**Hand-over note: axial-lead component sequencer, 40 stations**

The buyer refits used axial inserters and sells them to small power-supply plants. Those plants still load resistors and diodes one reel at a time. He wants a sequencer beside each inserter. It takes parts out of 40 input tapes in programmed order and tapes them again on one reel. He will take 24 a year.

**Work**
- 26,000 parts an hour, two shifts.
- Input tape to IEC 60286-1: 52 mm between tapes, 5 mm pitch. Bodies up to 16 mm long and 5 mm across, leads 0.38 to 0.97 mm.
- Input reels up to 340 mm across and 80 mm wide.
- Output for his inserter: 42 mm between tapes, 5 mm pitch, 6 mm adhesive tape, bodies centred within 1 mm.
- The inserter takes reels up to 380 mm across on a 16 mm spindle. A full reel weighs 3 kg.
- A gap in an input tape must not become a gap in the sequence.

**Place**
- Indoor bay 4.5 m long and 1.3 m deep, reels included.
- One standing operator threads every tape, none higher than 1.6 m.
- Mass 300 kg without reels, which is what the plants' stair lifts carry.
- 220 V single phase, 800 W. Air at 0.6 MPa, 300 litres a minute.
- A ten-minute power cut must not lose the running programme.
- Electrical safety to IEC 60204-1.

**Money and maker**
- Cost ex works: 32,000 euros.
- Our shop does sheet metal and machining for special machines. The press brake takes 1,250 mm. Two fitters assemble, without a crane.

## Design

**What the rate and the leads ask**

1. **Pace.** 26,000 parts an hour is 7.2 a second. At 5 mm pitch the finished tape runs at 36 mm/s.

2. **Cutting load.** The thickest lead has a section of 0.74 mm². At an assumed shear strength of 200 MPa it needs 148 N. On a feed wheel with 20 notches at 5 mm, the leads lie at a radius of 15.9 mm, so one cut takes 2.4 N·m and two at once 4.7 N·m.

3. **Other loads.** A full reel weighs 3 kg. I add a person leaning with 500 N on the middle of a frame rail.

**Forty tapes in a 4.5 m bay**

4. **Two tiers of reels behind a straight row of heads.** Forty reels 80 mm wide in one row take 3,200 mm. With the taping end (1,476 mm) and the tail (326 mm) that makes 5.0 m, so one row loses. Each module has ten heads and two bars of five reels, and is 540 mm long. Reels above the heads would put the threading out of reach.

5. **Leads across the row.** The tape is 64 mm wide. Turned edge-on to the row, it no longer sets the head pitch. The head body is 50 mm wide and the pitch 54 mm.

6. **Six frames, not one.** Two cabinet bays and four modules are welded from 30 x 1.5 mm tube and bolted in a row. Two people can lift each one. The 500 N gives 500 x 540 / 4 = 67.5 N·m, or about 45 MPa in the longest rail.

**Cutting one part on command**

7. **An air cylinder for each head.** A 57 mm stepper is wider than the pitch, and forty motors would also need forty drives, which the cost target speaks against. A cylinder of 25 mm bore and 5 mm stroke gives 0.6 x (491 - 50) = 264 N on its weaker stroke.

8. **Two half steps.** The cylinder moves a fork with two pallets, which enter a 20-tooth star wheel in turn. Down and back each turn the wheels half a notch. The two cutters stand half a notch apart, so their peak loads do not coincide. A pallet is among the teeth for about 3.5 mm of the stroke, which gives 264 N x 3.5 mm = 0.9 J. A cut over half a notch takes 2.4 x 0.157 = 0.4 J. The rest is margin for friction on the pallets.

9. **Cut length 50.8 mm.** This fits between the 52 mm input tapes. It leaves 25.4 - 21 = 4.4 mm of each lead under the output tape.

10. **Shear gap 0.1 mm.** The seat for the front bush's flange and both cutter grooves are milled in one set-up. Swapped front for rear, the cutters offer fresh edges, which suits two shifts.

11. **A sensor in each head** watches the tape about 17 pitches ahead of the drop, so the control must count each gap down and then fire the head once more.

12. **Cylinders on the rack.** Ten hang from a folded channel of 5 mm aluminium, with a floating joint to each push rod. One at 295 N in the middle of the 432 mm span bends it about 0.2 mm, two neighbours about 0.4 mm and three about 0.55 mm, twist not counted. I estimate that a head jams at 0.65 mm of lost stroke. Three would leave only 0.1 mm for the twist, so the control fires at most two of a module's heads in a step, which is to be tested. Two leave 0.25 mm, and the twist must be worked out against that before release. Where the programme wants more at once, the control stops the chain with the notches under the heads until the rest have fired, which costs some pace.

**Carrying parts in order**

13. **Three notches for each head pitch.** With one notch the chain would run at 7.2 x 54 = 390 mm/s. With three it runs at 130 mm/s. A part falls 14 mm in about 54 ms, while the chain moves 7 mm. The notch mouths are 10 mm wide, and the firing point of each head is taught.

14. **Chain pitch 13.5 mm.** Four links make one head pitch. Standard 12.7 mm chain gives 50.8 mm, which leaves 0.8 mm between heads. The price is a chain made to order.

15. **Drive.** Chain and carriers weigh about 6 kg. At a friction of 0.3 that is 18 N on a 68.75 mm radius, or 1.2 N·m. The taping wheel adds an estimated 1.3 N·m, and I allow 4. A 400 W servo, a 50:1 reducer and a 24:36 belt are limited to 20 N·m, with peaks of 30, for the belt's sake. At 3,000 rpm they turn the sprocket at 40 rpm, and the work needs 18.

16. **Take-up.** The tail axle moves 30 mm on a tension screw.

**Making a new tape in step**

17. **One drive for chain and taping wheel.** The sprocket passes 24 carrier notches a turn and the taping wheel has 96, so a 20:80 belt keeps them in step. A second servo would cost a drive and could lose phase. A 12 N·m limiter that re-engages in one position protects the parts in a jam.

18. **Centring, then pressing.** Two leaf springs push each body to the middle. Rails lift the leads into the slower index wheels, and a sprung roller presses the tapes together.

19. **Take-up reel.** It is 340 mm across on a 16 mm spindle. A geared AC motor turns faster than the reel needs, and felt washers slip at about 0.3 N·m. The pull is 7.5 N at the 80 mm core and 1.8 N at the rim. The full reel loads the 10 mm motor shaft with 29 N x 80 mm, or 24 MPa.

**Power, air and signals**

20. The 24 V supply, safety relay, contactor, servo drive and controller share one plate. A UPS feeds the PC and monitor. Each module has one air manifold and one board for its ten valves and ten sensors, chained to the next. Cables and hoses lie still, except the door's earth wire and the mouse's lead.

**How 24 machines a year are made**

- Frames: sawn tube, jig-drilled and welded.
- Covers, bins and console: laser-cut and folded, none longer than 1,074 mm. This is why there are two bins.
- Mounting plates: 12 mm aluminium, laser-cut and jig-drilled.
- Head bodies: 960 a year, investment cast in A356. Milled from solid, about four fifths of the block would become chips.
- Carriers: 2,952 a year, moulded in acetal with pegs that are heat-staked to the chain.
- Cutters, feed wheels and star wheels: tool steel, hardened and ground.
- Bought: cylinders, valves, servo, reducer, belts, bearings, chain and electrics.

**Assembly and service**

1. Weld and coat the frames, add the feet and bolt them in a row.
2. Fit the cabinet's floor and electrical plate, then the mounting plates, decks and conveyor sections.
3. Fit the shafts, belts, servo and tail. Thread and tension the chain.
4. Fit the taping unit.
5. Build the heads on the bench and mount them, then fit the racks and valves.
6. Fit the reel and roll holders, console, rear panels, bins and guards.
7. Test earth and stop circuits, then teach each station.

A head comes off after its two M5 screws, its cylinder's screw, its hoses and its sensor's lead.

**Check against the brief**

- 40 stations: met.
- Input reels: met in size. Reels of 340 x 80 mm fit the bars, with 88 mm between collars and 388 mm between the two bars. The upper bars stand 45 mm further back than the lower ones, on longer brackets. Straight above them, the tape from a nearly empty lower reel, on its way up round the deck's rear edge, would touch any upper reel larger than about 280 mm. That is (340 - 280) / 2 = 30 mm of radius too little. Square to the sloping tape, the 45 mm give about 43 mm, which leaves 13 mm to spare. Open: the smallest arbor hole of IEC 60286-1 is 14 mm and has no play on the 14 mm bars, so these must become thinner and their collars' bores smaller.
- 26,000 an hour: the drive has the speed; the heads are to be tested at up to 9.3 double strokes a second (notches 14 mm apart where two carriers meet, at 130 mm/s), and so is the pace of programmes that make the chain stop for extra heads.
- Part range and refiring at gaps: to be tested, first on 0.97 mm leads.
- Two shifts: life of cutters, pallets, cylinders and chain to be tested.
- Output 42 mm at 5 mm pitch: met by the wheels, with 42 mm between the tape wheels and 96 notches on 480 mm. Centring within 1 mm: to be tested.
- Reel: met, 340 mm.
- Bay: met, 3,962 mm long and 1,197 mm deep with full input reels.
- Threading height: met, about 1,370 mm.
- Mass: missed, about 343 kg. Thin tube, 1 mm covers and aluminium plates do not save enough. For the lift, the row must be unbolted at a seam, and the chain, cables and air line parted there. Whether two lifts and a refit at each plant suit him is a question for the buyer.
- 800 W: met. Conveyor 38, PC and monitor 115, 24 V supply 120 and reel 25 make about 300 W before losses.
- Air: met. Two 2.5 cm³ strokes at 7 bar absolute, 7.2 times a second, take about 15 litres a minute, and roughly double with the hoses.
- Ten-minute power cut: the PC and monitor need 115 W for ten minutes, or 19 Wh, from the UPS. The motion controller is not on it, so the PC has to keep the place in the sequence; to be tested.
- IEC 60204-1: the stop drops the contactor and dumps the air; earth continuity is to be tested, above all on the bolted module frames. Their coating can insulate the joints, so each has its own wire to the cabinet's earth bar, which has 15 terminals.
- Two fitters without a crane: met, piece by piece. A module frame has 8.7 m of tube, about 11 kg, and the taping plate weighs about 14 kg.
- 32,000 euros: not costed; shop hours and suppliers' prices have yet to be added up. Air heads, one main drive, and little hard tooling beyond that for carriers and head bodies serve it.
- Known weak spots: the cylinder channel's give, the special chain, and firing points that must be taught again as the chain stretches. The last head is 2,896 mm from the drive, so 0.16% of stretch uses up the 4.5 mm that a notch mouth allows either way. How often to teach must be settled with the chain's maker.

**What is still open**

The buyer's answer on the two lifts holds up release, and so do the cost, the reel bars, the channel's twist and the chain's stretch. The chain's stop for extra heads is not programmed; it can come with the head tests.

design.py (build123d, millimetres) builds the pieces and their assembly, and ends with product, the parts list, where each made piece names the folder of its shop programs. Part 1 of 6:

FILE: design.py
"""Axial-lead component sequencer, 40 stations: air-driven heads cut parts out of their tapes and drop them on a chain, and a taping unit winds them on one reel."""
from math import acos, asin, atan2, cos, degrees, pi, radians, sin, tan

from build123d import *


# Datum: x = 0 at the seam between cabinet and first module, y = 0 on the frames' front face.
MODULES, HEADS, HEAD_PITCH = 4, 10, 54
MODULE = HEADS * HEAD_PITCH
STATIONS = MODULES * HEADS
LINE_Y = -92  # centre line of tapes and conveyor
TAPE_PITCH, TAPE_IN, TAPE_OUT, TAPE_WIDE, CUT_LENGTH = 5, 52, 42, 6, 50.8  # IEC 60286-1 axial tape
CLEAR = {3: 3.4, 4: 4.5, 5: 5.5, 6: 6.6, 8: 9, 10: 11, 12: 13}
COARSE = {3: 0.5, 4: 0.7, 5: 0.8, 6: 1, 8: 1.25, 10: 1.5, 12: 1.75}
PILOT = 3.4  # for ST4.2 tapping screws
G18, G18_PITCH, G18_CORE = 9.728, 0.907, 8.8  # ISO 228 G1/8
PRESS, BEARING_FIT, JOURNAL_FIT, RUN, LEAD_IN = 0.03, 0.02, 0.01, 0.04, 0.5

# Frames and panels
TUBE, TUBE_WALL, TUBE_R, SLEEVE_HOLE = 30, 1.5, 2.5, 8
FRAME_Z, DEPTH, BAY = (70, 1110), 600, 525
SKIN, DOOR_T, PLATE_T = 1, 1.2, 12
CABINET_X = -2 * BAY - SKIN
ROW_END, DECK_Z = MODULES * MODULE, FRAME_Z[1] + SKIN
HOLDER_BOLT_Z, TAIL_BOLT_Z = (160, 290), (830, 950)
SEAM_BOLT_Z = (HOLDER_BOLT_Z[0], TAIL_BOLT_Z[1])
PLATE_BOLT_Z, CHASSIS_BOLT_Z, REAR_SCREW_Z, DECK_SCREW_Y = (810, 1030), (420, 720), (120, 840, 910, 1070), (150, 450)
FOOT_PAD, FOOT_IN, FOOT_D, FOOT_STEM = (58, 6), 38, 52, (28, 78)
OUTRIGGER_Y = -12  # the modules' front feet stand under the bins
LEFT_DOOR = [(-984, 70), (-532, 70), (-532, 586), (-783, 586), (-783, 669), (-1011, 669), (-1011, 484), (-1050, 484), (-1050, 132), (-984, 132)]
DOOR_SCREW_Z, DOOR_SCREW_X = (140, 566), -957
RIGHT_DOOR_X, RIGHT_DOOR_NOTCH, DOOR_HINGE_Z, DOOR_HINGE_X = (-520, -14), (-71, 132), 747, (-443, -171)
HINGE_L, KNUCKLE, LEAF_T, HINGE_OPENS, DOOR_LEAF, GUARD_LEAF = 84, 7, 2, 75, (14, 10), (40, 26)
STAY_X, STAY_Z, STAY, STAY_CLIP_Z, STAY_NUT, STAY_PIN = -40, 520, (332, 12, 8), 430, (6, 9, 13), 16
CLIP_T, CLIP_W, CLIP_LEGS, CLIP_V = 2.5, 24, (24, 18), 80
PANEL_Z, PANEL_SCREW_IN, PANEL_SCREW_Z, STUD_Z = (470, 764), 40, 613, 495
BIN_Z, BIN_DEEP, BIN_RIM, BIN_BRACE, BIN_GAP = (90, 534), 200, 48, 55, 3
INLET_Z, INLET_FLANGE, PORT_D, SIDE_PORT = 880, 18, 32, (200, 722)
INLET_EARTH_AT, MAIN_SWITCH_AT, FAN_AT, GLAND_AT, AIR_UNIT_AT = (-470, 1000), (-330, 1010), (-680, 985), [(-440, 930), (-220, 930)], (-120, 1010)

# Conveyor
CHAIN_Z, CHAIN_PITCH, SPROCKET_TEETH, CHAIN_SPAN_LINKS = 888, 13.5, 32, 230
CHAIN_R, CHAIN_SPAN = SPROCKET_TEETH * CHAIN_PITCH / 2 / pi, CHAIN_SPAN_LINKS * CHAIN_PITCH
DRIVE = (-760, CHAIN_Z)
TAIL = (DRIVE[0] + CHAIN_SPAN, CHAIN_Z)
STRAND_Y, SPROCKET_T, ROLLER_D, LINK_H, CHAIN_HALF, PIN_HALF, CROSS_BAR_T = 9, 3, 7.75, 10, 12, 17, 1.5
CARRIER_L, CARRIER_HALF, CARRIER_WALL, CARRIER_TOP, CARRIER_NOTCHES, CARRIER_NOTCH, PEG = 48, 17, 2.5, 23, 3, (10, 1, 6), (3, 3.2)
NOTCH_SPACING = 20  # wider than a third of the pitch, so that a tilting carrier gives up its three parts more evenly
STAKED_HEAD = (4.4, 0.6)
CARRIERS = round((2 * CHAIN_SPAN_LINKS + SPROCKET_TEETH) * CHAIN_PITCH / HEAD_PITCH)
TRACK_HALF, TRACK_BASE = 23, 16
DOWEL, DOWEL_PLAY, DOWELS_AT, TRACK_MOUTHS = (5, 16), (0.1, -0.1), [(-15, -10.5), (15, -10.5)], [(15, 0, 9), (9, -1, 12)]
LEAD_GUIDE_HALF, LEAD_GUIDE_T, LEAD_GUIDE_TOP, LEAD_GUIDE_END, SHEDDER, SHEDDER_X = 26.2, 1, 20, -692, 3.5, (7, 23)
BRACKET_T, BRACKET_SCREW_Z = 10, (852, 926)
RAIL_Y, RAIL_T, RAIL_Z, RAIL_SLOT_Z, RAIL_SLOT, JACK_OFFSET, JACK_Z, JACK_HEAD_Z = -146, 4, (902, 943), 914, 52, 44, (889, 901), 922
FENCE_Z, FENCE_T, FENCE_BACK_T, FENCE_SCREW_Z = (951, 980), 3, 6, 969
CHUTE, CHUTE_SCREW_Z = [(-135, 838), (-PLATE_T, 892), (-PLATE_T, 912)], 903
SKIRT_T, SKIRT_TOP, SKIRT_SLOT_Z = 3, 833, 777
# A section of the conveyor: its ends, its brackets, whether its jacks stand between them (1) or outside (-1), and where its skirt starts;
# the middles of its fences, and for a fence its length, its screws and those that hold it to the front rail
MODULE_SECTION = {"x": (0, MODULE), "brackets": (85, 455), "jacks": 1, "skirt": (0, 752),
                  "fences": (MODULE / 2,), "fence": MODULE - 2, "fence screws": (-252, 0, 252), "rail screws": [(-107, RAIL_SLOT_Z), (107, RAIL_SLOT_Z)]}
CABINET_SECTION = {"x": (-610, 0), "brackets": (-440, -170), "jacks": -1, "skirt": (-693, 762),
                   "fences": (-362, -130), "fence": 210, "fence screws": (-88, 88), "rail screws": [(-94, 930), (94, 930)]}
TAIL_T, TAKE_UP, GUARD_X, GUARD_R, GUARD_Y, GUARD_SCREW_X = 5, 30, (2172, 2367), 119, -170, (2230, 2320)
TAIL_SLIDE, SLIDE_REACH, SLIDE_THREAD, TAIL_JACK_X, END_PLATE_SCREWS = (40, 20), 50, 38, 2430, [(2187, 818), (2187, 958)]
COVER_X, COVER_TOP, COVER_T, COVER_HINGE_X = (-643, -38), 1033, 4, (-572, -96)
DETECTOR_X, GUARD_SWITCH_X, DETECTOR_Z = (-450, -290), -60, 1000
HOME_AT = (-705, 783)  # this detector sees the carriers of the return strand

# Taping unit
TAPING_PLATE = [(-1186, 1112), (-1186, 953), (-1050, 953), (-1050, 696), (-779, 696), (-779, 604), (-633, 604), (-633, 765), (-599, 765), (-599, 591), (-550, 591), (-550, 749), (-1, 749), (-1, 1112)]
PLATE_SLOTS, PLATE_HOLES = [((-665, 888), 36, 0), ((-733, 746), 26, 90)], [(-731, 711), (-683, 695)]
BELT_SHIELD, SHIELD_SCREWS = [(-1020, 755), (-1020, 674), (-778, 674), (-778, 591), (-557, 591), (-557, 766), (-640, 766), (-640, 755)], [(-984, 740), (-575, 740), (-712, 615)]
WHEEL_SPAN, WHEEL_ANGLE, SERVO_SPAN, SERVO_ANGLE = 128.6, 186.7, 199.8, -76  # spans of the belts 525-5M and 550-5M
INDEX_NOTCHES, INDEX_NOTCH, INDEX_T, TAPE_WHEEL_D = 96, (4.4, 1, 2.6), 2, 152
INDEX_PHASE, PHASING_SLOT = -0.5, 6.5  # the notches against the key; the slots set them half a pitch either way
HUB_D, HUB_SPIGOT, HUB_Y, HUB_SCREW_R = 64, 42, (-44, 32), 26.5
SHAFT_D, STUB_D, HUB_KEY, PULLEY_KEY = 20, 15, (6, 56, 3.5), (5, 32, 3)  # DIN 6885 keys
BEARINGS = {6001: (12, 28, 8), 6002: (15, 32, 9), 6004: (20, 42, 12)}
HOUSING_Y, HOUSING_D, HOUSING_FLANGE, HOUSING_SCREW_R = (-40, 20), 56, (84, 8), 35
BELT_PITCH, BELT_W, TAPING_TEETH, MOTOR_TEETH, PULLEY_L, REDUCTION = 5, 15, (20, 80), (24, 36), 20, 50
BELT_BACK, TENSIONER_D, TENSIONER_ALONG, LIMITER_D = 1.7, 32, 60, 55
MOTOR_PLATE_Y, MOTOR_POST, REDUCER_SCREW, REDUCER_L, SERVO_L = (70, 78), 50, 29, 56, 125
OUTBOARD_Y, OUTBOARD_W, OUTBOARD_REACH, OUTBOARD_POST, OUTBOARD_HOLE = (-162, -150), 50, 115, 20, 7
OUTBOARD_SEAT, OUTBOARD_EYE = 10.3, 24
ARM_PIVOT, ARM_Y, ARM_LUG, ROLLER_R, ROLLER_ANGLE, IDLER_AT = (-790, 1020), (-136, -124), (12, 35), 38, 104, (-925, 1040)
CAM_D, CAM_THROW, CAM_CLEAR, CAM_L, HANDLE_ANGLE, ARM_SPRING = 26, 4, 1, 29.3, 150, (12.4, 1.6)
RAMP_T, RAMP_Y, RAMP_R, RAMP_SCREWS = 5, 22, (90, 78), [(-846, 966), (-812, 982), (-756, 990)]
HOLD_DOWN_Z, HOLD_DOWN_X, RAMP_TOP, SIDE_FLARE = 976, (-703, -694), 997, ((-700, -685), 4)
LIFT_R, LIFT_ANGLE, LIFT_L, RAMP_SIDE_T, LIFT_SCREWS = 85, 122, 45, 2, [(-824, 936), (-797, 951)]
CENTRE_X, CENTRE_Z, CENTRE_TONGUE = (-744, -724), (1005, 1066), (11.5, 983)
CENTRING_T, LEAF_X, LEAF_GAP, LEAF_H, LEAF_LIFT, LEAF_ARM_Y = 0.2, (-740, -700, -688), 2.5, 5, 0.5, (1.5, 9.5)
GUIDE_PLATE, GUIDE_PLATE_SLOTS = ((-1000, -924), (681, 795)), [(-984, 716), (-946, 716)]
LOWER_IDLER_AT, IDLER_D, IDLER_PIN, LANE_GROOVE = (-902, 716), (16, 24), 70, (TAPE_WIDE + 0.4, 10)
WATCH_AT, WATCH_LOOKS, WATCH_PORTS = [(-985, 1025), (-936, 691)], (90, -40), [(-1005, 1003), (-945, 765)]
STRIPPER_T, STRIPPER_LEAVES, STRIPPER_RUN, STRIPPER_KNEE_R, STRIPPER_FALLS = 8, 107, (19, 137), 25, 72

# Take-up reel, tape tray and roll holders
REEL, REEL_D, REEL_INSIDE, REEL_T, REEL_CORE, REEL_SLOT = (-1262, 722), 340, 60, 3, 80, (120, 22, 24)
REEL_ARM = [(-1002, 684), (-1002, 835), (-1050, 835), (-1050, 860), (-1200, 860), (-1310, 770), (-1310, 676), (-1215, 676), (-1200, 684)]
REEL_ARM_T, REEL_POST, REEL_POST_SCREWS, GEARMOTOR_SCREW = 8, ((-1048, -1003), (-32, -20), (491, 835)), [(-1019, 812), (-1019, 720)], 33
SPINDLE_D, SPINDLE_FLAT, FELT, REEL_SPRING = 16, 6.6, (56, 3), (22, 1.6, 22)
TRAY_AT, TRAY_TILT, TRAY, TRAY_CORNER, TRAY_BLOCK = (-1118, 567), 54.5, (330, 100, 13), 15, (35, 70, 52)
TRAY_ARM, TRAY_ARM_SCREWS = [(-1105, 496), (-1004, 520), (-1004, 556), (-1092, 552)], [(-1037, 538), (-1015, 538)]
DEFLECTOR_AT, DEFLECTOR_TILT, DEFLECTOR_H = (-1066, 836), 9, 110
SKID_DROP, SKID_R, SKID_TURN, SKID_L = 6, 6, 50, 13
ROLL_D, ROLL_W, ROLL_CORE, PLATTER_D, PLATTER_Z = 238, 54, 76, 284, (10, 12)
UPPER_ROLL, HOLDER_T, HOLDER_BAR_X, HOLDER_SCREW_Y = (-1334, 0, 1011), 8, (-1184, -1154), (-40, -62)
HOLDER_ARM, GUIDE_ROLLER_D = [(180, -14), (134, -14), (14, 25), (-91, 20), (-91, -20), (140, -158), (180, -158)], (TAPE_OUT + TAPE_WIDE, 54)
GUIDE_ROLLER_AT = [(139, LINE_Y), (158, -147)]  # the upper tapes pass on either side of one roller; the lower holder has a roller for each
HOLDER_FOOT_SCREWS = [(-65, 0), (45, 0)]
LOWER_ROLL, LOWER_TILT, LOWER_BRACKET_T, LOWER_MOUNT = (-1203, 48, 303), 42, 3, (25, (120, 325))

# Dispensing head, about its feed shaft and the tape's centre line
FEED_X, FEED_Z = 30, 1004
HEAD_X, HEAD_Z = (-28, 22), (-22, 116)
FLANGE_Y, CHEEK_Y = (72, 80), (-62, -54)
CHEEK = [(-28, -22), (22, -22), (22, 16), (-6, 52), (-6, 66), (4, 76), (4, 116), (-28, 116)]
WEB_X, LEDGE_Z, LUG_Z = (-14, -8), (26, 34), (106, 116)
APRON_X, APRON_Y, APRON_Z, CUTTER_SEAT, SEAT_PLAY, SEAT_R = (-28, -20), (-38, 38), (4, 34), -22, 0.03, 3.2
BODY_GROOVE, CAST_R = (22, 2), 1  # clears bodies 16 long and 5 across
HEAD_SCREWS = [(13, 48), (13, 102)]
FEED_D, BUSH, BUSH_FLANGE = 8, (12, 12), (16, 2)
PAD_Y, PAD_HALF, CAST_STOCK = -53, 9, 0.6
FEED_NOTCHES, FEED_WHEEL_T, FEED_NOTCH = 20, 2.3, (2.4, 1, 1.6)
FEED_HUB_D, FEED_SEAT, STAR_SEAT, HUB_PIN, PIN_SLOT = 17, 14, 12, (2, 4.2, 8.2), (2.1, 9.2)
FEED_R = FEED_NOTCHES * TAPE_PITCH / 2 / pi
SHEAR_GAP, END_PLAY, SHAFT_FLAT = 0.1, 0.06, 3.4
CUTTER_T, CUTTER_SCREW_Z, CUTTER_ARC, CUTTER_EDGE, CUTTER_STARTS = 7.7, 19, (17.5, 125), (2.4, 40), (206, 215)
CUTTER_Y = CUT_LENGTH / 2 + SHEAR_GAP + CUTTER_T / 2
DROP_T, DROP_HALF, DROP_BOTTOM, DROP_ARC = 0.8, 22.7, -20.5, [(18.4, 171), (17.1, 220), (16.9, 266)]
STAR_R, STAR_FILLETS, STAR_RAMP, STAR_LAG, STAR_T, STAR_Y = (10.5, 15), (0.8, 0.2), 17, 4.1, 6, 65.5
FORK_T, FORK_X, FORK_Z, FORK_THROAT = 12, (-28, 6), (-22, 25.5), 15.5
PALLET_R, PALLET_NOSE, PALLET_FLANK, PALLET_ROOT = 12.1, 0.6, 22, 1.6
ROD_D, ROD_X, ROD_TOP, ROD_SEAT, ROD_BUSH, STROKE = 8, -20.5, 122, 12.5, (10, 8), 5
CYLINDER_D, CYLINDER_BORE, CYLINDER_Z, PORT_Z, PORT_FACE, ELBOW_TILT = 28, 25, (154, 210), (170, 196), 13.5, (45, 0)
JOINT_TOP, JOINT_STUD, PISTON_ROD_D, CYLINDER_WASHER = 140, 8, 8, (5.3, 10, 1)
PISTON_THREAD = (JOINT_TOP - 7, JOINT_TOP + 6)
GUIDE_T, GUIDE_GAP, GUIDE_W, GUIDE_Z, FLARE = 1.2, 2, 84, (27, 132), (12, 186)
GUIDE_SCREWS = [(y, z) for y in (-37, 37) for z in (44, 106)]
SLOT_X = WEB_X[1] + GUIDE_T + GUIDE_GAP / 2
SPACER_Y, SPACER_Z = (TAPE_IN / 2 + TAPE_WIDE + 0.5, 44), (30, 120)
THUMB_X, THUMB_Z, SENSOR_Z = SLOT_X + 1, 82, 56
DIMPLE, FLAT_LENGTH, ELBOW = (1.8, 0.9), 8, (11, -11)
KNOB_D, KNOB_L, DETENT_R = 30, 16, 13

# Mounting plate and tape rack of a module
MOUNT_Z, MOUNT_WINDOW_X, MOUNT_WINDOW_Z = (765, 1120), (110, 430), [(795, 888), (918, 962)]  # the windows lie behind skirt, chute and track
UPRIGHT, UPRIGHT_X, UPRIGHT_TOP = 20, (60, 492), 1451
CHANNEL_FRONT, CHANNEL_TOP, CHANNEL_SCREW_Z = -48, (1236, 1246), 1250
CHANNEL_T, CHANNEL_BEND_R, EAR_ROOT_R = 5, 6.5, 3
LANE_BAR_D, LANE_BAR_X, EAR_TOP = 14, (-18, 520), 1258
LANES, COMB, COMB_T = 5, (26, 42, 1320), 2
SADDLE_D, SADDLE_WALL, SADDLE_Z, FINGER_T, FINGER_DROP, FINGER_OFFSET = 40, 2, 1349, 15, 52, 7
MANIFOLD_X, MANIFOLD_DEEP, MANIFOLD_Z, VALVE_PITCH, VALVE = (32, 508), 34, (1380, 1400), 47, (38, 18, 49)
SADDLE_X, REEL_BAR_X, RIVET_NUT = (4, MODULE - 4), (24, MODULE - 24), (5, 7, 11)
DUCT, OUTLET_DEEP = (30, 15, 1.5), (13, 15)
LINK_ELBOW = (14, 22)
BOARD, BOARD_Y, BOARD_LIFT, BOARD_SCREWS = (490, 70, 1.6), 100, 8, [(x, y) for x in (-240, -108, 108, 240) for y in (-16, 29)]
HOOD, HOOD_SCREW_X, SOCKET_PITCH, VALVE_SOCKET_X, DECK_NOSE_R = (60, 142, 27), (40, 500), 52, (60, 480), 12
REEL_BAR_D, REEL_BAR_WALL, REEL_BAR_Y, REEL_TIER_Z, REEL_BOLT, CRADLE, REEL_BRACKET_T = 14, 2, (782, 827), (630, 1015), 25, 8, 4
REEL_BOLT_Z = [z + way * REEL_BOLT for z in REEL_TIER_Z for way in (-1, 1)]
REEL_COLLAR, REEL_COLLAR_X = (REEL_BAR_D - 0.6, 42, 5), range(35, 501, 93)

# Console
CONSOLE_X, CONSOLE_Y, CONSOLE_TOP = (-535, -105), (200, 590), 1355
BUTTON_PLATE, BUTTON_Z, BUTTON_X, STOP_X, KEY_X = (308, 88, 1.5), 1296, (-426, -385, -344), -270, -205
MONITOR_AT, MONITOR, MONITOR_Z = (-350, 280), (374, 308), 1435
KEYBOARD_AT, KEYBOARD, KEYBOARD_TILT = (-442, 36, 1134), (350, 140, 16), 35
KEYBOARD_LEDGE, LEDGE_SCREWS = (12, 8), [(-157, -6), (157, -6)]
MOUSE_AT = (-180, 90)
SWITCH_BOX_X, SWITCH_BOX_Y, SWITCH_BOX_Z, SWITCH_TILT, SWITCH_PITCH = (-946, -690), (50, 225), (1135, 1282), 60, (25.4, 37)

# Electrics in the cabinet
CHASSIS_X, CHASSIS_Z, CHASSIS_T, DIN_Z, DIN_X = (-523, -4), (385, 760), 4, 670, (-480, -50)
DIN_UNITS = {"Breaker": (-450, 36, 82, 70), "Contactor": (-400, 45, 78, 86), "Safety relay": (-355, 22.5, 100, 112), "Reel relay": (-320, 22.5, 90, 75), "Power supply": (-230, 40, 125, 113), "Terminal strip": (-130, 100, 50, 45)}
DIN_STEP, DIN_NOSE = 0.7, 0.6  # in front of this share of its depth, a unit has only this share of its height
WALL_UNITS = {"Servo drive": (-440, 485, (50, 160, 140)), "Motion controller": (-230, 470, (180, 110, 40))}
FLOOR_UNITS = {"UPS": (145, 300, 215), "PC": (270, 300, 90)}
EARTH_BAR_AT, EARTH_BAR, EARTH_WAYS, EARTH_PITCH = (-70, 498), (10, 8, 208), 15, 12


# ---------------------------------------------------------------- features

def polar(r, angle, about=(0, 0)):
    return about[0] + r * cos(radians(angle)), about[1] + r * sin(radians(angle))


def both(half):
    return -half, half


def front(y):
    """Sketch plane with x and z; it extrudes toward the operator."""
    return Plane.XZ.offset(-y)


def side(x):
    """Sketch plane with y and z; it extrudes to the right."""
    return Plane.YZ.offset(x)


def block(xs, ys, zs, mode=Mode.ADD):
    with Locations((min(xs), min(ys), min(zs))):
        Box(abs(xs[1] - xs[0]), abs(ys[1] - ys[0]), abs(zs[1] - zs[0]), align=Align.MIN, mode=mode)


def pocket(xs, ys, zs):
    block(xs, ys, zs, Mode.SUBTRACT)


def boss(axis, d, span, centres=((0, 0),), mode=Mode.ADD):
    """Cylinders along an axis; each centre gives the other two coordinates in alphabetical order."""
    k = "xyz".index(axis)
    with Locations(*[(*c[:k], sum(span) / 2, *c[k:]) for c in centres]):
        Cylinder(d / 2, abs(span[1] - span[0]), rotation=[(0, 90, 0), (90, 0, 0), (0, 0, 0)][k], mode=mode)


def holes(axis, d, span, centres=((0, 0),)):
    boss(axis, d, span, centres, Mode.SUBTRACT)


def outline(points, radius=0):
    """A closed polygon with its corners rounded."""
    with BuildSketch(mode=Mode.PRIVATE) as sketch:
        with BuildLine():
            Polyline(*points, close=True)
        make_face()
        if radius:
            fillet(sketch.vertices(), radius)
    return sketch.sketch


def contour(steps, inside=False):
    """Corners (r, z) of stepped diameters (d, from, to), with a lead-in on each edge."""
    way, corners = -1 if inside else 1, []
    for k, (d, start, end) in enumerate(steps):
        lead = min(LEAD_IN, (end - start) / 4)
        proud = [not 0 <= n < len(steps) or way * (d - steps[n][0]) > 4 * lead for n in (k - 1, k + 1)]
        corners += [(d / 2 - way * lead, start), (d / 2, start + lead)] if proud[0] else [(d / 2, start)]
        corners += [(d / 2, end - lead), (d / 2 - way * lead, end)] if proud[1] else [(d / 2, end)]
    return corners


def half_section(steps, bores=()):
    """What is revolved about z for a turned piece."""
    inner = contour(bores, True) if bores else [(0, steps[0][1]), (0, steps[-1][2])]
    return Plane.XZ * outline(contour(steps) + inner[::-1])


def folded(points, t, radius=None):
    """Section of a folded sheet: one face follows the points, and the metal lies to their left."""
    radius = radius or t
    path = [Vector(*p) for p in points]
    ways = [(b - a).normalized() for a, b in zip(path, path[1:])]
    lefts = [Vector(-w.Y, w.X) for w in ways]
    other = [p + (a + b) * (t / (1 + a.dot(b))) for p, a, b in zip(path, lefts[:1] + lefts, lefts + lefts[-1:])]
    with BuildSketch(mode=Mode.PRIVATE) as sketch:
        add(outline([(p.X, p.Y) for p in path + other[::-1]]))
        for k in range(1, len(path) - 1):
            turns_left = ways[k - 1].cross(ways[k]).Z > 0
            for corner, outer in ((path[k], turns_left), (other[k], not turns_left)):
                fillet(sketch.vertices().sort_by_distance(corner)[0], radius + t * outer)
    return sketch.sketch


def oblong(us, vs, radius=0):
    return outline([(us[0], vs[0]), (us[1], vs[0]), (us[1], vs[1]), (us[0], vs[1])], radius)


def edge_flange(plane, a, b, rise, t):
    """Folds a flange on the edge a-b of a sheet that lies on the plane, left of that edge; its outer face stands 2 t beyond the edge."""
    start, end = plane.from_local_coords(a), plane.from_local_coords(b)
    along = (end - start).normalized()
    points = [(-t, 0), (2 * t, 0), (2 * t, rise)] if rise > 0 else [(-t, 0), (t, 0), (t, rise + t)]
    extrude(Plane(start, x_dir=along.cross(plane.z_dir), z_dir=-along) * folded(points, t), (end - start).length, dir=along)


def plate(plane, sketch, t, mode=Mode.ADD):
    extrude(plane * sketch, t, dir=plane.z_dir, mode=mode)


def slots(plane, length, width, t, centres, rotation=0):
    with BuildSketch(mode=Mode.PRIVATE) as sketch:
        with Locations(*centres):
            SlotOverall(length, width, rotation=rotation)
    plate(plane, sketch.sketch, t, Mode.SUBTRACT)


def circle_of(r, count, start=0, about=(0, 0)):
    return [polar(r, start + 360 * k / count, about) for k in range(count)]


def grid(us, vs):
    return [(u, v) for u in us for v in vs]


def around(centre, half):
    return centre - half, centre + half


def inset(span, by):
    return span[0] + by, span[1] - by


def middle(span):
    return sum(span) / 2


def notched_disc(lead_r, count, notch):
    """A disc whose notches (mouth, floor, depth) hold leads on the radius lead_r."""
    mouth, floor, depth = notch
    root = lead_r - floor / 2
    with BuildSketch(mode=Mode.PRIVATE) as sketch:
        Circle(root + depth)
        with PolarLocations(0, count):
            Polygon((root, -floor / 2), (root + depth, -mouth / 2), (root + depth, mouth / 2), (root, floor / 2), align=None, mode=Mode.SUBTRACT)
    return sketch.sketch


# ---------------------------------------------------------------- standard parts

CAP_HEAD = {3: (5.5, 2.5), 4: (7, 3), 5: (8.5, 4), 6: (10, 5), 8: (13, 6)}
BUTTON_HEAD = {3: (5.7, 1.65, 2), 4: (7.6, 2.2, 2.5), 5: (9.5, 2.75, 3), 6: (10.5, 3.3, 4)}
NUT, THIN_NUT = {3: (5.5, 2.4), 4: (7, 3.2), 6: (10, 5.2), 12: (18, 10.8)}, {5: (8, 2.5), 6: (10, 3), 10: (16, 5)}


def cap_screw(d, length):
    head, key = CAP_HEAD[d]
    with BuildPart() as part:
        revolve(half_section([(d, -length, 0), (head, 0, d)]), Axis.Z)
        with BuildSketch(Plane.XY.offset(d)):
            RegularPolygon(key / 2, 6, major_radius=False)
        extrude(amount=-d / 2, mode=Mode.SUBTRACT)
    return part.part


def button_screw(d, length):
    head, high, key = BUTTON_HEAD[d]
    with BuildPart() as part:
        revolve(Plane.XZ * outline([(0, -length), (d / 2, -length), (d / 2, 0), (head / 2, 0), (head * 0.46, high * 0.4), (head * 0.24, high), (0, high)]), Axis.Z)
        with BuildSketch(Plane.XY.offset(high)):
            RegularPolygon(key / 2, 6, major_radius=False)
        extrude(amount=-high * 0.6, mode=Mode.SUBTRACT)
    return part.part


def set_screw(d, length):
    with BuildPart() as part:
        revolve(half_section([(d, -length, 0)]), Axis.Z)
        with BuildSketch():
            RegularPolygon(d / 4, 6, major_radius=False)
        extrude(amount=-d / 2, mode=Mode.SUBTRACT)
    return part.part


def ring(bore, outside, length):
    with BuildPart() as part:
        with BuildSketch():
            Circle(outside / 2)
            Circle(bore / 2, mode=Mode.SUBTRACT)
        extrude(amount=length)
    return part.part


def tapping_screw(length):
    with BuildPart() as part:
        revolve(Plane.XZ * outline([(0, -length), (0.4, -length), (2.1, 3.4 - length), (2.1, 0), (4, 0), (4, 2), (2.6, 3.4), (0, 3.4)]), Axis.Z)
        pocket(both(2), both(0.5), (1.6, 4))
        pocket(both(0.5), both(2), (1.6, 4))
    return part.part


def sunk_screw(d, length):
    with BuildPart() as part:
        revolve(Plane.XZ * outline([(0, -length), (d / 2, -length), (d / 2, -0.62 * d), (1.12 * d, 0), (0, 0)]), Axis.Z)
    return part.part


def shoulder_screw(d, length):
    """ISO 7379; the shoulder stands on z = 0."""
    with BuildPart() as part:
        revolve(half_section([(d - 2, -d - 3, 0), (d - RUN, 0, length), (1.5 * d, length, length + 0.7 * d)]), Axis.Z)
        with BuildSketch(Plane.XY.offset(length + 0.7 * d)):
            RegularPolygon(d / 4, 6, major_radius=False)
        extrude(amount=-0.4 * d, mode=Mode.SUBTRACT)
    return part.part


def nut(d, sizes=NUT):
    with BuildPart() as part:
        with BuildSketch():
            RegularPolygon(sizes[d][0] / 2, 6, major_radius=False)
            Circle(d / 2, mode=Mode.SUBTRACT)
        extrude(amount=sizes[d][1])
    return part.part


def bearing_ring(number, inner):
    bore, outside, width = BEARINGS[number]
    split = bore + 0.32 * (outside - bore)
    return ring(bore, split, width) if inner else ring(split + 0.5, outside, width)


def round_part(steps):
    with BuildPart() as part:
        revolve(half_section(steps), Axis.Z)
    return part.part


# ---------------------------------------------------------------- frames and panels

POST_Y = inset((0, DEPTH), TUBE / 2)
CABINET_POST_X = [CABINET_X + bay * BAY + x for bay in (0, 1) for x in inset((0, BAY), TUBE / 2)]


def tube_section():
    with BuildSketch(mode=Mode.PRIVATE) as sketch:
        RectangleRounded(TUBE, TUBE, TUBE_R)
        RectangleRounded(TUBE - 2 * TUBE_WALL, TUBE - 2 * TUBE_WALL, TUBE_R - TUBE_WALL, mode=Mode.SUBTRACT)
    return sketch.sketch


def post(side_bolts, face_bolts, pilots=()):
    with BuildPart() as part:
        plate(Plane.XY.offset(FRAME_Z[0]), tube_section(), FRAME_Z[1] - FRAME_Z[0])
        holes("x", SLEEVE_HOLE, both(TUBE), grid([0], side_bolts))
        holes("y", SLEEVE_HOLE, both(TUBE), grid([0], face_bolts))
        if pilots:
            holes("y", PILOT, (-TUBE, 0), grid([0], pilots))
    return part.part


def make_cabinet_post():
    with BuildPart() as part:
        add(post((*HOLDER_BOLT_Z, *TAIL_BOLT_Z), PLATE_BOLT_Z, DOOR_SCREW_Z))
        holes("x", STAY_NUT[1], (-TUBE, 0), [(0, STAY_Z)])
    return part.part


def make_module_post():
    return post((*HOLDER_BOLT_Z, *TAIL_BOLT_Z), (*PLATE_BOLT_Z, STUD_Z))


def make_rear_post():
    return post(SEAM_BOLT_Z, {*CHASSIS_BOLT_Z, *REEL_BOLT_Z}, REAR_SCREW_Z)


def make_cabinet_rail():
    with BuildPart() as part:
        plate(side(TUBE), tube_section(), BAY - 2 * TUBE)
        holes("y", PILOT, (-TUBE, 0), [(DOOR_SCREW_X - CABINET_X, 0)])
    return part.part


def make_module_rail():
    with BuildPart() as part:
        plate(side(TUBE), tube_section(), MODULE - 2 * TUBE)
        holes("z", SLEEVE_HOLE, both(TUBE), grid(UPRIGHT_X, [0]))
    return part.part


def make_panel_rail():
    with BuildPart() as part:
        plate(side(TUBE), tube_section(), MODULE - 2 * TUBE)
        holes("y", PILOT, (-TUBE, 0), grid(inset((0, MODULE), PANEL_SCREW_IN), [0]))
    return part.part


def make_cross_rail():
    """All are drilled alike, for a deck and for the console's left foot."""
    with BuildPart() as part:
        plate(front(DEPTH - TUBE), tube_section(), DEPTH - 2 * TUBE)
        holes("z", PILOT, (0, TUBE), grid([0], DECK_SCREW_Y) + [(x - CABINET_POST_X[1], y) for x, y in CONSOLE_SCREWS[:2]])
    return part.part


def foot_pad(foot_y):
    with BuildPart() as part:
        plate(Plane.XY.offset(-FOOT_PAD[1]), oblong((4, FOOT_PAD[0]), (min(4, foot_y - 16), FOOT_PAD[0]), 3), FOOT_PAD[1])
        holes("z", 12, (-FOOT_PAD[1], 0), [(FOOT_IN, foot_y)])
    return part.part


def make_foot_pad():
    return foot_pad(FOOT_IN)


def make_outrigger_pad():
    return foot_pad(OUTRIGGER_Y)


def feet_of(width):
    return grid(inset((0, width), FOOT_IN), (OUTRIGGER_Y if width == MODULE else FOOT_IN, DEPTH - FOOT_IN))


def levelling_foot():
    with BuildPart() as part:
        revolve(Plane.XZ * outline([(0, 0), (FOOT_D / 2, 0), (FOOT_D / 2, 6), (11, 19), (10, FOOT_STEM[0]), *grid([6], FOOT_STEM), (0, FOOT_STEM[1])]), Axis.Z)
    return part.part


LEFT_DOOR_SCREWS = [*grid([CABINET_POST_X[1]], DOOR_SCREW_Z), (DOOR_SCREW_X, FRAME_Z[0] + TUBE / 2)]


def make_left_door():
    low, high = LEFT_DOOR[3], LEFT_DOOR[5]
    with BuildPart() as part:
        plate(front(0), outline(LEFT_DOOR), DOOR_T)
        edge_flange(front(0), (CABINET_POST_X[1] - TUBE, low[1]), (low[0] + 4, low[1]), -15, DOOR_T)
        edge_flange(front(0), (low[0], high[1]), high, -15, DOOR_T)
        holes("y", CLEAR[4], (-DOOR_T, 0), LEFT_DOOR_SCREWS)
    return part.part


def hinge_screws(centres):
    return [x for centre in centres for x in around(centre, HINGE_L / 2 - 14)]


def make_right_door():
    (left, right), (bottom, top) = inset(RIGHT_DOOR_X, 2 * DOOR_T), inset((FRAME_Z[0], DOOR_HINGE_Z - 1), 2 * DOOR_T)
    notch_x, notch_z = RIGHT_DOOR_NOTCH
    face = front(DOOR_T - PLATE_T)
    with BuildPart() as part:
        plate(face, outline([(left, bottom), (notch_x, bottom), (notch_x, notch_z), (right, notch_z), (right, top), (left, top)]), DOOR_T)
        edge_flange(face, (left, top), (left, bottom + 2), -PLATE_T, DOOR_T)
        edge_flange(face, (right, notch_z), (right, top), -PLATE_T, DOOR_T)
        edge_flange(face, (left + 2, bottom), (notch_x, bottom), -PLATE_T, DOOR_T)
        holes("y", CLEAR[3], (-PLATE_T, 0), grid(hinge_screws(DOOR_HINGE_X), [DOOR_HINGE_Z - DOOR_LEAF[1]]))
    return part.part


def make_door_stay():
    """Hangs inside the cabinet; swung out into the clip, it props the open door."""
    long, wide, t = STAY
    with BuildPart() as part:
        with BuildSketch(side(-t / 2)):
            with Locations((0, -long / 2)):
                SlotCenterToCenter(long, wide, rotation=90)
            Circle(wide)
            Circle(4.2, mode=Mode.SUBTRACT)
        extrude(amount=t)
    return part.part


DOOR_INSIDE = DOOR_T - PLATE_T
CATCH_AT = (DOOR_SCREW_X + BAY, FRAME_Z[0] + TUBE / 2)


def make_stay_clip():
    """A V that opens along the stay, whose round end seats in it."""
    with BuildPart() as part:
        plate(side(7 - CLIP_W), folded([(0, CLIP_LEGS[0]), (0, 0), polar(CLIP_LEGS[1], 90 - CLIP_V)], CLIP_T), CLIP_W)
    return part.part


def door_catch():
    with BuildPart() as part:
        block(both(22), both(7), (0, -DOOR_INSIDE))
        holes("z", CLEAR[4], (0, 3))
        holes("z", 9, (3, PLATE_T))
    return part.part


def hinge_fixed(leaf):
    width, screw = leaf
    with BuildPart() as part:
        block(both(HINGE_L / 2), (KNUCKLE / 2 - LEAF_T, KNUCKLE / 2), (1, width))
        boss("x", KNUCKLE - 0.4, both(HINGE_L / 2))
        pocket(both(HINGE_L / 6 + 0.1), both(KNUCKLE), both(KNUCKLE / 2 + 0.5))
        boss("x", 3, both(HINGE_L / 2))
        holes("y", CLEAR[3], both(KNUCKLE), grid(hinge_screws([0]), [screw]))
    return part.part


def hinge_moving(leaf, closed):
    """Its lug meets the fixed leaf when the hinge is open."""
    width, screw = leaf
    with BuildPart() as part:
        with Locations(Rot(-closed, 0, 0)):
            block(both(HINGE_L / 2), (KNUCKLE / 2 - LEAF_T, KNUCKLE / 2), (-width, -KNUCKLE / 2 - 0.5))
            block(both(HINGE_L / 6), (KNUCKLE / 2 - LEAF_T, KNUCKLE / 2), (-width, -1))
            holes("y", CLEAR[3], both(KNUCKLE), grid(hinge_screws([0]), [-screw]))
        boss("x", KNUCKLE - 0.4, both(HINGE_L / 6))
        with Locations(Rot(HINGE_OPENS, 0, 0)):
            block(both(HINGE_L / 6), (-0.5, KNUCKLE / 2 - LEAF_T), (0, KNUCKLE))
        holes("x", 3.1, both(HINGE_L))
    return part.part


SIDE_BOLTS = [*grid([POST_Y[0]], (*HOLDER_BOLT_Z, *TAIL_BOLT_Z)), *grid([POST_Y[1]], SEAM_BOLT_Z)]


def make_side_panel():
    with BuildPart() as part:
        plate(side(0), oblong((0, DEPTH), FRAME_Z, 2), SKIN)
        holes("x", CLEAR[6], (0, SKIN), SIDE_BOLTS)
        holes("x", PORT_D, (0, SKIN), [SIDE_PORT])
    return part.part


PANEL_X, STUD_X = (PANEL_SCREW_IN, MODULE + PANEL_SCREW_IN, 2 * MODULE - PANEL_SCREW_IN), inset((0, 2 * MODULE), TUBE / 2)


def make_recessed_panel():
    with BuildPart() as part:
        plate(front(0), oblong(inset((0, 2 * MODULE), 4), PANEL_Z, 2), SKIN)
        slots(front(0), 14, CLEAR[4], SKIN, grid(PANEL_X, [PANEL_SCREW_Z + 3]), 90)
        holes("y", CLEAR[6], (-SKIN, 0), grid(STUD_X, [STUD_Z]))
    return part.part


BIN_STUD, STUD_NECK = (16, 0, 7), (10, 2, 3.4)
BIN_X, BIN_BACK = inset((0, 2 * MODULE), BIN_GAP), -SKIN - STUD_NECK[1]


def make_bin_stud():
    with BuildPart() as part:
        revolve(half_section([BIN_STUD]), Axis.Z)
        holes("z", CLEAR[6], BIN_STUD[1:])
        revolve(Plane.XZ * oblong((STUD_NECK[0] / 2, BIN_STUD[0]), STUD_NECK[1:]), Axis.Z, mode=Mode.SUBTRACT)
    return part.part


def make_bin_front():
    with BuildPart() as part:
        plate(side(BIN_X[0]), folded([(12 - BIN_DEEP, BIN_Z[1]), (-BIN_DEEP, BIN_Z[1]), (-BIN_DEEP, BIN_Z[0]), (BIN_BACK, BIN_Z[0])], SKIN), BIN_X[1] - BIN_X[0])
    return part.part


def make_bin_back():
    with BuildPart() as part:
        plate(front(BIN_BACK), oblong(BIN_X, (BIN_Z[0] + SKIN, BIN_Z[1])), SKIN)
        slots(front(BIN_BACK), 16 + STUD_NECK[0], STUD_NECK[0] + 0.6, SKIN, grid(STUD_X, [STUD_Z - 8]), 90)
        holes("y", BIN_STUD[0] + 1, around(BIN_BACK, SKIN), grid(STUD_X, [STUD_Z - 16]))
    return part.part


BIN_INSIDE = BIN_DEEP + BIN_BACK - 2 * SKIN


def make_bin_end():
    top = BIN_Z[1] - 2 * SKIN
    with BuildPart() as part:
        with BuildSketch(side(0)) as wall:
            add(oblong(both(BIN_INSIDE / 2), (BIN_Z[0] + SKIN, top)))
            chamfer(wall.vertices().group_by(Axis.Y)[0], 1.5)
        extrude(amount=SKIN)
        edge_flange(side(0), (BIN_INSIDE / 2 - 11, top), (11 - BIN_INSIDE / 2, top), BIN_RIM, SKIN)
    return part.part


def make_bin_brace():
    back, top = BIN_BACK - SKIN, BIN_Z[1] - SKIN
    with BuildPart() as part:
        plate(side(-BIN_BRACE / 2), folded([(back, top - 20), (back, top), (SKIN - BIN_DEEP, top), (SKIN - BIN_DEEP, top - 20)], SKIN), BIN_BRACE)
    return part.part


def deck_screws(width):
    return grid(inset((0, width), TUBE / 2), DECK_SCREW_Y)


BOARD_AT = [(MODULE / 2 + x, BOARD_Y + y) for x, y in BOARD_SCREWS]


def make_module_deck():
    """The tapes of the lower reels come up round its rolled rear edge."""
    back = DEPTH + DECK_NOSE_R
    with BuildPart() as part:
        plate(side(0.5), folded([(0, 0), (back, 0), (back, -2 * DECK_NOSE_R)], SKIN, DECK_NOSE_R), MODULE - 1)
        holes("z", CLEAR[4], (0, SKIN), deck_screws(MODULE))
        holes("z", CLEAR[6], (0, SKIN), grid(UPRIGHT_X, [POST_Y[0]]))
        holes("z", 4.2, (0, SKIN), BOARD_AT)
        holes("z", PILOT, (0, SKIN), grid(HOOD_SCREW_X, [HOOD[1] + 10]))
    return part.part


CONSOLE_SCREWS = grid(inset(CONSOLE_X, -9), inset(CONSOLE_Y, 40))
SWITCH_BOX_SCREWS = grid(inset(SWITCH_BOX_X, 30), inset(SWITCH_BOX_Y, -9))
STAND_SCREWS = grid(around(KEYBOARD_AT[0], 160), [polar(KEYBOARD[1] + 6, KEYBOARD_TILT, KEYBOARD_AT[1:])[0] + 12])
DECK_PORTS = [(middle(CONSOLE_X), 420), (middle(SWITCH_BOX_X), 170), (-60, BOARD_Y + 6)]


def make_cabinet_deck():
    with BuildPart() as part:
        plate(Plane.XY, oblong((CABINET_X, -SKIN), (0, DEPTH), 2), SKIN)
        holes("z", CLEAR[4], (0, SKIN), grid(CABINET_POST_X[::3], DECK_SCREW_Y) + CONSOLE_SCREWS[:2])
        holes("z", PILOT, (0, SKIN), CONSOLE_SCREWS[2:] + SWITCH_BOX_SCREWS + STAND_SCREWS)
        holes("z", PORT_D, (0, SKIN), DECK_PORTS)
    return part.part


FLOOR_SCREWS = grid([BAY / 2], around(DEPTH / 2, 160))


def make_cabinet_floor():
    (near, far), (left, right) = inset((0, DEPTH), TUBE + 6), inset((0, BAY), FOOT_PAD[0])
    with BuildPart() as part:
        plate(Plane.XY, oblong(inset((0, BAY), 4), (near, far)), SKIN)
        edge_flange(Plane.XY, (left, near), (right, near), -25, SKIN)
        edge_flange(Plane.XY, (right, far), (left, far), -25, SKIN)
        holes("z", CLEAR[4], (0, SKIN), deck_screws(BAY))
        holes("z", PILOT, (0, SKIN), FLOOR_SCREWS)
    return part.part


def make_rear_cover():
    face, posts = front(DEPTH + SKIN), inset((0, BAY), TUBE / 2)
    with BuildPart() as part:
        plate(face, oblong(inset((0, BAY), 1), (FRAME_Z[0], INLET_Z - 1), 2), SKIN)
        holes("y", CLEAR[4], around(DEPTH, SKIN), grid(posts, REAR_SCREW_Z[:2]))
        holes("y", 13, around(DEPTH, SKIN), grid(posts, CHASSIS_BOLT_Z))
        slots(face, 90, 6, SKIN, grid([BAY / 2 + 110 * k for k in (-1, 0, 1)], range(140, 230, 18)))
    return part.part


FAN_SCREWS = grid(around(FAN_AT[0], 52.5), around(FAN_AT[1], 52.5))
AIR_UNIT_SCREWS = grid(around(AIR_UNIT_AT[0], 55), [AIR_UNIT_AT[1]])


def make_inlet_panel():
    """A channel, screwed to all four posts."""
    face, through, lip = front(DEPTH + 2), (DEPTH, DEPTH + 2), DEPTH + INLET_FLANGE
    with BuildPart() as part:
        plate(side(CABINET_X + 1), folded([(lip, FRAME_Z[1]), (DEPTH, FRAME_Z[1]), (DEPTH, INLET_Z), (lip, INLET_Z)], 2), 2 * BAY - 2)
        holes("y", CLEAR[4], through, grid(CABINET_POST_X, REAR_SCREW_Z[2:]) + FAN_SCREWS)
        holes("y", CLEAR[6], through, [INLET_EARTH_AT])
        holes("y", 22.4, through, [MAIN_SWITCH_AT])
        holes("y", 16.4, through, GLAND_AT)
        holes("y", PILOT, through, AIR_UNIT_SCREWS)
        slots(face, 86, 6, 2, grid([FAN_AT[0]], [FAN_AT[1] + 11 * k for k in range(-4, 5)]))
    return part.part


# ---------------------------------------------------------------- dispensing head

CUTTER_SCREWS = grid(both(CUTTER_Y), [CUTTER_SCREW_Z])


def head_casting():
    """The head's body before it is machined: mounting flange, web, cutter apron and front cheek."""
    with BuildPart() as part:
        with BuildSketch(front(FLANGE_Y[1])):
            with Locations((HEAD_X[0], HEAD_Z[0])):
                Rectangle(HEAD_X[1] - HEAD_X[0], HEAD_Z[1] - HEAD_Z[0], align=Align.MIN)
        extrude(amount=FLANGE_Y[1] - FLANGE_Y[0])
        with BuildSketch(front(CHEEK_Y[1])) as cheek:
            add(outline(CHEEK))
            fillet([v for v in cheek.vertices() if v.X > HEAD_X[0]], 6)
        extrude(amount=CHEEK_Y[1] - CHEEK_Y[0])
        between = (CHEEK_Y[1], FLANGE_Y[0])
        block(WEB_X, between, (LEDGE_Z[0], HEAD_Z[1]))
        block((HEAD_X[0], WEB_X[1]), between, LEDGE_Z)
        block((HEAD_X[0], WEB_X[1]), (STAR_Y - ROD_D, FLANGE_Y[0]), LUG_Z)
        block(APRON_X, APRON_Y, APRON_Z)
        block((HEAD_X[0], PAD_HALF), (CHEEK_Y[1], PAD_Y + CAST_STOCK), both(PAD_HALF))
        fillet([e for e in part.edges() if e.is_interior and e.center().Z > LEDGE_Z[0] + 1], CAST_R)
        plate(Plane.XY, oblong(around(WEB_X[1], BODY_GROOVE[1]), both(BODY_GROOVE[0] / 2), CAST_R), HEAD_Z[1], Mode.SUBTRACT)
    return part.part


def make_head_body():
    """The pad under the front bush's flange and the two grooves for the cutters set the shear gaps."""
    with BuildPart() as part:
        add(head_casting())
        pocket(both(PAD_HALF), (PAD_Y, 0), both(PAD_HALF))
        for y in both(CUTTER_Y):
            plate(side(CUTTER_SEAT), oblong(around(y, (CUTTER_T + SEAT_PLAY) / 2), (0, LEDGE_Z[0]), SEAT_R), APRON_X[1] - CUTTER_SEAT, Mode.SUBTRACT)
        holes("y", BUSH[0], (CHEEK_Y[0], FLANGE_Y[1]))
        holes("y", CLEAR[5], FLANGE_Y, HEAD_SCREWS)
        holes("y", 5, CHEEK_Y, [(THUMB_X, THUMB_Z)])
        holes("y", 4, CHEEK_Y, [(DETENT_R, 0)])
        holes("z", ROD_BUSH[0], (LEDGE_Z[0], HEAD_Z[1]), [(ROD_X, STAR_Y)])
        holes("x", 3, WEB_X, GUIDE_SCREWS)
        holes("x", 5, WEB_X, [(0, SENSOR_Z)])
        holes("x", CLEAR[4], APRON_X, CUTTER_SCREWS)
    return part.part


THRUST_FACE = PAD_Y + BUSH_FLANGE[1]


def flanged_bush():
    with BuildPart() as part:
        boss("z", BUSH[0] + PRESS, (THRUST_FACE - BUSH[1], PAD_Y))
        boss("z", BUSH_FLANGE[0], (PAD_Y, THRUST_FACE))
        holes("z", FEED_D, around(THRUST_FACE, BUSH[1]))
    return part.part


KNOB_FACE = THRUST_FACE - BUSH[1] - END_PLAY / 2
FEED_SHAFT = [(FEED_D - RUN, KNOB_FACE - KNOB_L - 1, FLANGE_Y[0] + BUSH[1])]
FEED_FLATS = (KNOB_FACE - KNOB_L / 2, 0)


def make_feed_shaft():
    with BuildPart() as part:
        revolve(half_section(FEED_SHAFT), Axis.Z)
        for z in FEED_FLATS:
            pocket((SHAFT_FLAT, FEED_D), both(FEED_D), (z - FLAT_LENGTH / 2, z + FLAT_LENGTH / 2))
    return part.part


WHEEL_INSIDE = CUT_LENGTH / 2 - FEED_WHEEL_T
FEED_HUB = [(STAR_SEAT, THRUST_FACE + END_PLAY / 2, -27), (FEED_SEAT + PRESS, -27, -WHEEL_INSIDE), (FEED_HUB_D, *both(WHEEL_INSIDE)), (FEED_SEAT + PRESS, WHEEL_INSIDE, 27),
            (FEED_SEAT - 0.4, 27, STAR_Y - STAR_T / 2), (STAR_SEAT + PRESS, STAR_Y - STAR_T / 2, STAR_Y + STAR_T / 2 + LEAD_IN)]
FEED_HUB_ENDS = (FEED_HUB[0][1], FEED_HUB[-1][2])
HUB_PIN_Y = (*both(WHEEL_INSIDE + FEED_WHEEL_T / 2), STAR_Y)


def make_feed_hub():
    """Three pins in a row clock both feed wheels and the star wheel; the set screw, in line with them, clocks the shaft and its detent."""
    with BuildPart() as part:
        revolve(half_section(FEED_HUB, [(FEED_D, *FEED_HUB_ENDS)]), Axis.Z)
        holes("x", HUB_PIN[0], (0, FEED_HUB_D), grid([0], HUB_PIN_Y))
        holes("x", 4, (0, FEED_HUB_D))
    return part.part


def slotted_bore(d):
    wide, reach = PIN_SLOT
    with BuildSketch(mode=Mode.PRIVATE) as sketch:
        Circle(d / 2)
        with Locations((reach / 2, 0)):
            SlotOverall(reach, wide)
    return sketch.sketch


def make_feed_wheel():
    with BuildPart() as part:
        extrude(notched_disc(FEED_R, FEED_NOTCHES, FEED_NOTCH), FEED_WHEEL_T)
        plate(Plane.XY, slotted_bore(FEED_SEAT), FEED_WHEEL_T, Mode.SUBTRACT)
    return part.part

def cutter(edge_start, arc=CUTTER_ARC):
    """Keeps the tape on the wheel; its edge then closes on the leads at 12 degrees and shears them against the wheel's face."""
    (r, start), (closes, sweep) = arc, CUTTER_EDGE
    tip, bottom, top, nose = polar(r - closes, edge_start + sweep), HEAD_Z[0] + 2, LEDGE_Z[0], WEB_X[1] - 1
    with BuildPart() as part:
        with BuildSketch(front(CUTTER_T / 2)):
            with BuildLine():
                ThreePointArc(polar(r, start), polar(r, (start + edge_start) / 2), polar(r, edge_start))
                ThreePointArc(polar(r, edge_start), polar(r - closes / 2, edge_start + sweep / 2), tip)
                Polyline(tip, (bottom * tip[0] / tip[1], bottom), (CUTTER_SEAT, bottom), (CUTTER_SEAT, top - 4), (APRON_X[1] + 0.5, top - 3), (APRON_X[1] + 2, top), (nose, top), (nose, CUTTER_SCREW_Z - 3), polar(r, start))
            make_face()
        extrude(amount=CUTTER_T)
        holes("x", 4, (CUTTER_SEAT, 0), [(0, CUTTER_SCREW_Z)])
    return part.part


def make_leading_cutter():
    """Cuts half a notch before the other, so that one lead is sheared at a time. Swapped front for rear, the two have fresh edges."""
    return cutter(CUTTER_STARTS[0])


def make_trailing_cutter():
    return cutter(CUTTER_STARTS[1])


def make_drop_guide():
    """Its two cheeks keep the cut part in the notches until the wheels stop with it straight over the conveyor."""
    face, (entry, _, tip) = side(APRON_X[0] - DROP_T), [polar(*at) for at in DROP_ARC]
    half, ear, (low, high) = DROP_HALF - 2 * DROP_T, CUTTER_Y + 5, around(CUTTER_SCREW_Z, 5)
    web = [(half, DROP_BOTTOM), (half, low - 6), (ear, low), (ear, high)]
    with BuildPart() as part:
        plate(face, outline(web + [(-y, z) for y, z in web[::-1]]), DROP_T)
        edge_flange(face, (half, DROP_BOTTOM), (half, entry[1]), tip[0] - face.origin.X, DROP_T)
        edge_flange(face, (-half, entry[1]), (-half, DROP_BOTTOM), tip[0] - face.origin.X, DROP_T)
        with BuildSketch(front(DROP_HALF)):
            with BuildLine():
                ThreePointArc(*[polar(*at) for at in DROP_ARC])
                Polyline(tip, (tip[0], entry[1]), entry)
            make_face()
        extrude(amount=2 * DROP_HALF, dir=(0, -1, 0), mode=Mode.SUBTRACT)
        plate(face, oblong(both(half - 6), (DROP_BOTTOM + 7, low), 3), DROP_T, Mode.SUBTRACT)
        holes("x", CLEAR[4], around(APRON_X[0], DROP_T), CUTTER_SCREWS)
    return part.part


FEED_STEP = 360 / FEED_NOTCHES
UPPER_PALLET, LOWER_PALLET = 90 - FEED_STEP / 4, 270 + FEED_STEP / 4
PALLETS = [Pos(polar(PALLET_R, LOWER_PALLET)), Pos(polar(PALLET_R, UPPER_PALLET, (0, STROKE))) * Rot(0, 0, 180)]


def make_star_wheel():
    """Each tooth has a long ramp and a short back, so that a pallet can only turn it forward."""
    root, tip = STAR_R
    with BuildPart() as part:
        with BuildSketch(front(STAR_T / 2)) as teeth:
            Polygon(*[polar(r, LOWER_PALLET - STAR_LAG + k * FEED_STEP + lead) for k in range(FEED_NOTCHES) for r, lead in ((root, 0), (tip, STAR_RAMP))], align=None)
            for r, radius in zip(STAR_R, STAR_FILLETS):
                fillet([v for v in teeth.vertices() if abs(Vector(v).length - r) < 0.01], radius)
            add(slotted_bore(STAR_SEAT), mode=Mode.SUBTRACT)
        extrude(amount=STAR_T)
    return part.part


def pallet():
    """A tooth with an upright heel, about the centre of its round nose."""
    shoulder = polar(PALLET_NOSE, PALLET_FLANK)
    foot = polar(5, PALLET_FLANK - 90, shoulder)
    with BuildSketch(mode=Mode.PRIVATE) as sketch:
        with BuildLine():
            ThreePointArc(shoulder, (0, PALLET_NOSE), (-PALLET_NOSE, 0))
            Polyline((-PALLET_NOSE, 0), (-PALLET_NOSE, foot[1]), foot, shoulder)
        make_face()
    return sketch.sketch


def make_pallet_fork():
    """Its pallets stand half a tooth apart and enter the star wheel in turn; both are greased with lithium MoS2 grease."""
    with BuildPart() as part:
        with BuildSketch(front(FORK_T / 2)) as fork:
            add(oblong(FORK_X, FORK_Z))
            with Locations((0, STROKE / 2)):
                SlotCenterToCenter(STROKE, 2 * FORK_THROAT, rotation=90, mode=Mode.SUBTRACT)
            with Locations(*PALLETS):
                add(pallet())
            fillet([v for v in fork.vertices() if abs(v.X) < FORK_X[1] - 1 and abs(v.Y - STROKE / 2) > FORK_THROAT], PALLET_ROOT)
        extrude(amount=FORK_T)
        holes("z", ROD_D, around(FORK_Z[1], ROD_SEAT), [(ROD_X, 0)])
    return part.part


PUSH_ROD = [(ROD_D + PRESS, FORK_Z[1] - ROD_SEAT, FORK_Z[1]), (ROD_D - RUN, FORK_Z[1], ROD_TOP)]


def make_push_rod():
    with BuildPart() as part:
        revolve(half_section(PUSH_ROD), Axis.Z)
        holes("z", 5, (ROD_TOP - 13, ROD_TOP))
    return part.part


FEED_KNOB = [(KNOB_D - 12, -KNOB_L, -5), (KNOB_D, -5, 0)]


def make_feed_knob():
    """It has a dimple for the end of each stroke, down and back. With the air off it winds a tape back out of the head."""
    with BuildPart() as part:
        revolve(half_section(FEED_KNOB, [(FEED_D, -KNOB_L, 0)]), Axis.Z)
        holes("x", 4, (0, KNOB_D), [(0, -KNOB_L / 2)])
        with PolarLocations(DETENT_R, 2 * FEED_NOTCHES):
            Cone(0, DIMPLE[0] / 2, DIMPLE[1], align=(Align.CENTER, Align.CENTER, Align.MAX), mode=Mode.SUBTRACT)
    return part.part


def make_tape_guide():
    with BuildPart() as part:
        extrude(front(GUIDE_W / 2) * folded([(FLARE[0], FLARE[1]), (GUIDE_GAP / 2, GUIDE_Z[1]), (GUIDE_GAP / 2, GUIDE_Z[0])], GUIDE_T), GUIDE_W, dir=(0, -1, 0))
        pocket((0, FLARE[0]), both(BODY_GROOVE[0] / 2), (GUIDE_Z[0], GUIDE_Z[1] + 2))
        lean = degrees(atan2(FLARE[0] - GUIDE_GAP / 2, FLARE[1] - GUIDE_Z[1]))
        with Locations(Pos(GUIDE_GAP / 2, 0, GUIDE_Z[1]) * Rot(0, lean, 0)):
            pocket(both(4), both(BODY_GROOVE[0] / 2), (0, 34))
        holes("x", CLEAR[3], (0, FLARE[0]), GUIDE_SCREWS)
    return part.part


def make_edge_guide():
    """Spaces the two tape guides and bounds the tape's edge; with the guide screws slack, the thumb screw pushes the front one in."""
    with BuildPart() as part:
        with BuildSketch(side(-GUIDE_GAP / 2)):
            add(outline([(SPACER_Y[0], SPACER_Z[0]), (SPACER_Y[1], SPACER_Z[0]), (SPACER_Y[1], SPACER_Z[1]), (SPACER_Y[0] + 4, SPACER_Z[1]), (SPACER_Y[0], SPACER_Z[1] - 9)]))
            with Locations(*GUIDE_SCREWS[2:]):
                SlotOverall(CLEAR[3] + 1.6, CLEAR[3], mode=Mode.SUBTRACT)
        extrude(amount=GUIDE_GAP)
    return part.part


def air_cylinder():
    with BuildPart() as part:
        boss("z", CYLINDER_D, CYLINDER_Z)
        pocket((PORT_FACE, CYLINDER_D), both(CYLINDER_D), CYLINDER_Z)
        holes("z", PISTON_ROD_D + 0.06, (CYLINDER_Z[0], CYLINDER_Z[0] + 22))
        holes("z", CYLINDER_BORE, (CYLINDER_Z[0] + 22, CYLINDER_Z[0] + 28 + STROKE))
        holes("z", 5, (CYLINDER_Z[1] - 9, CYLINDER_Z[1]))
        holes("x", 5, (PORT_FACE - 4.5, PORT_FACE), [(0, z) for z in PORT_Z])
    return part.part


def piston_rod():
    """Screwed in or out of the floating joint and locked by its nut, it sets the pallets' depth."""
    piston = CYLINDER_Z[0] + 22 + STROKE
    with BuildPart() as part:
        boss("z", 5, PISTON_THREAD)
        boss("z", PISTON_ROD_D, (PISTON_THREAD[1], piston))
        boss("z", CYLINDER_BORE - 0.06, (piston, piston + 6))
    return part.part
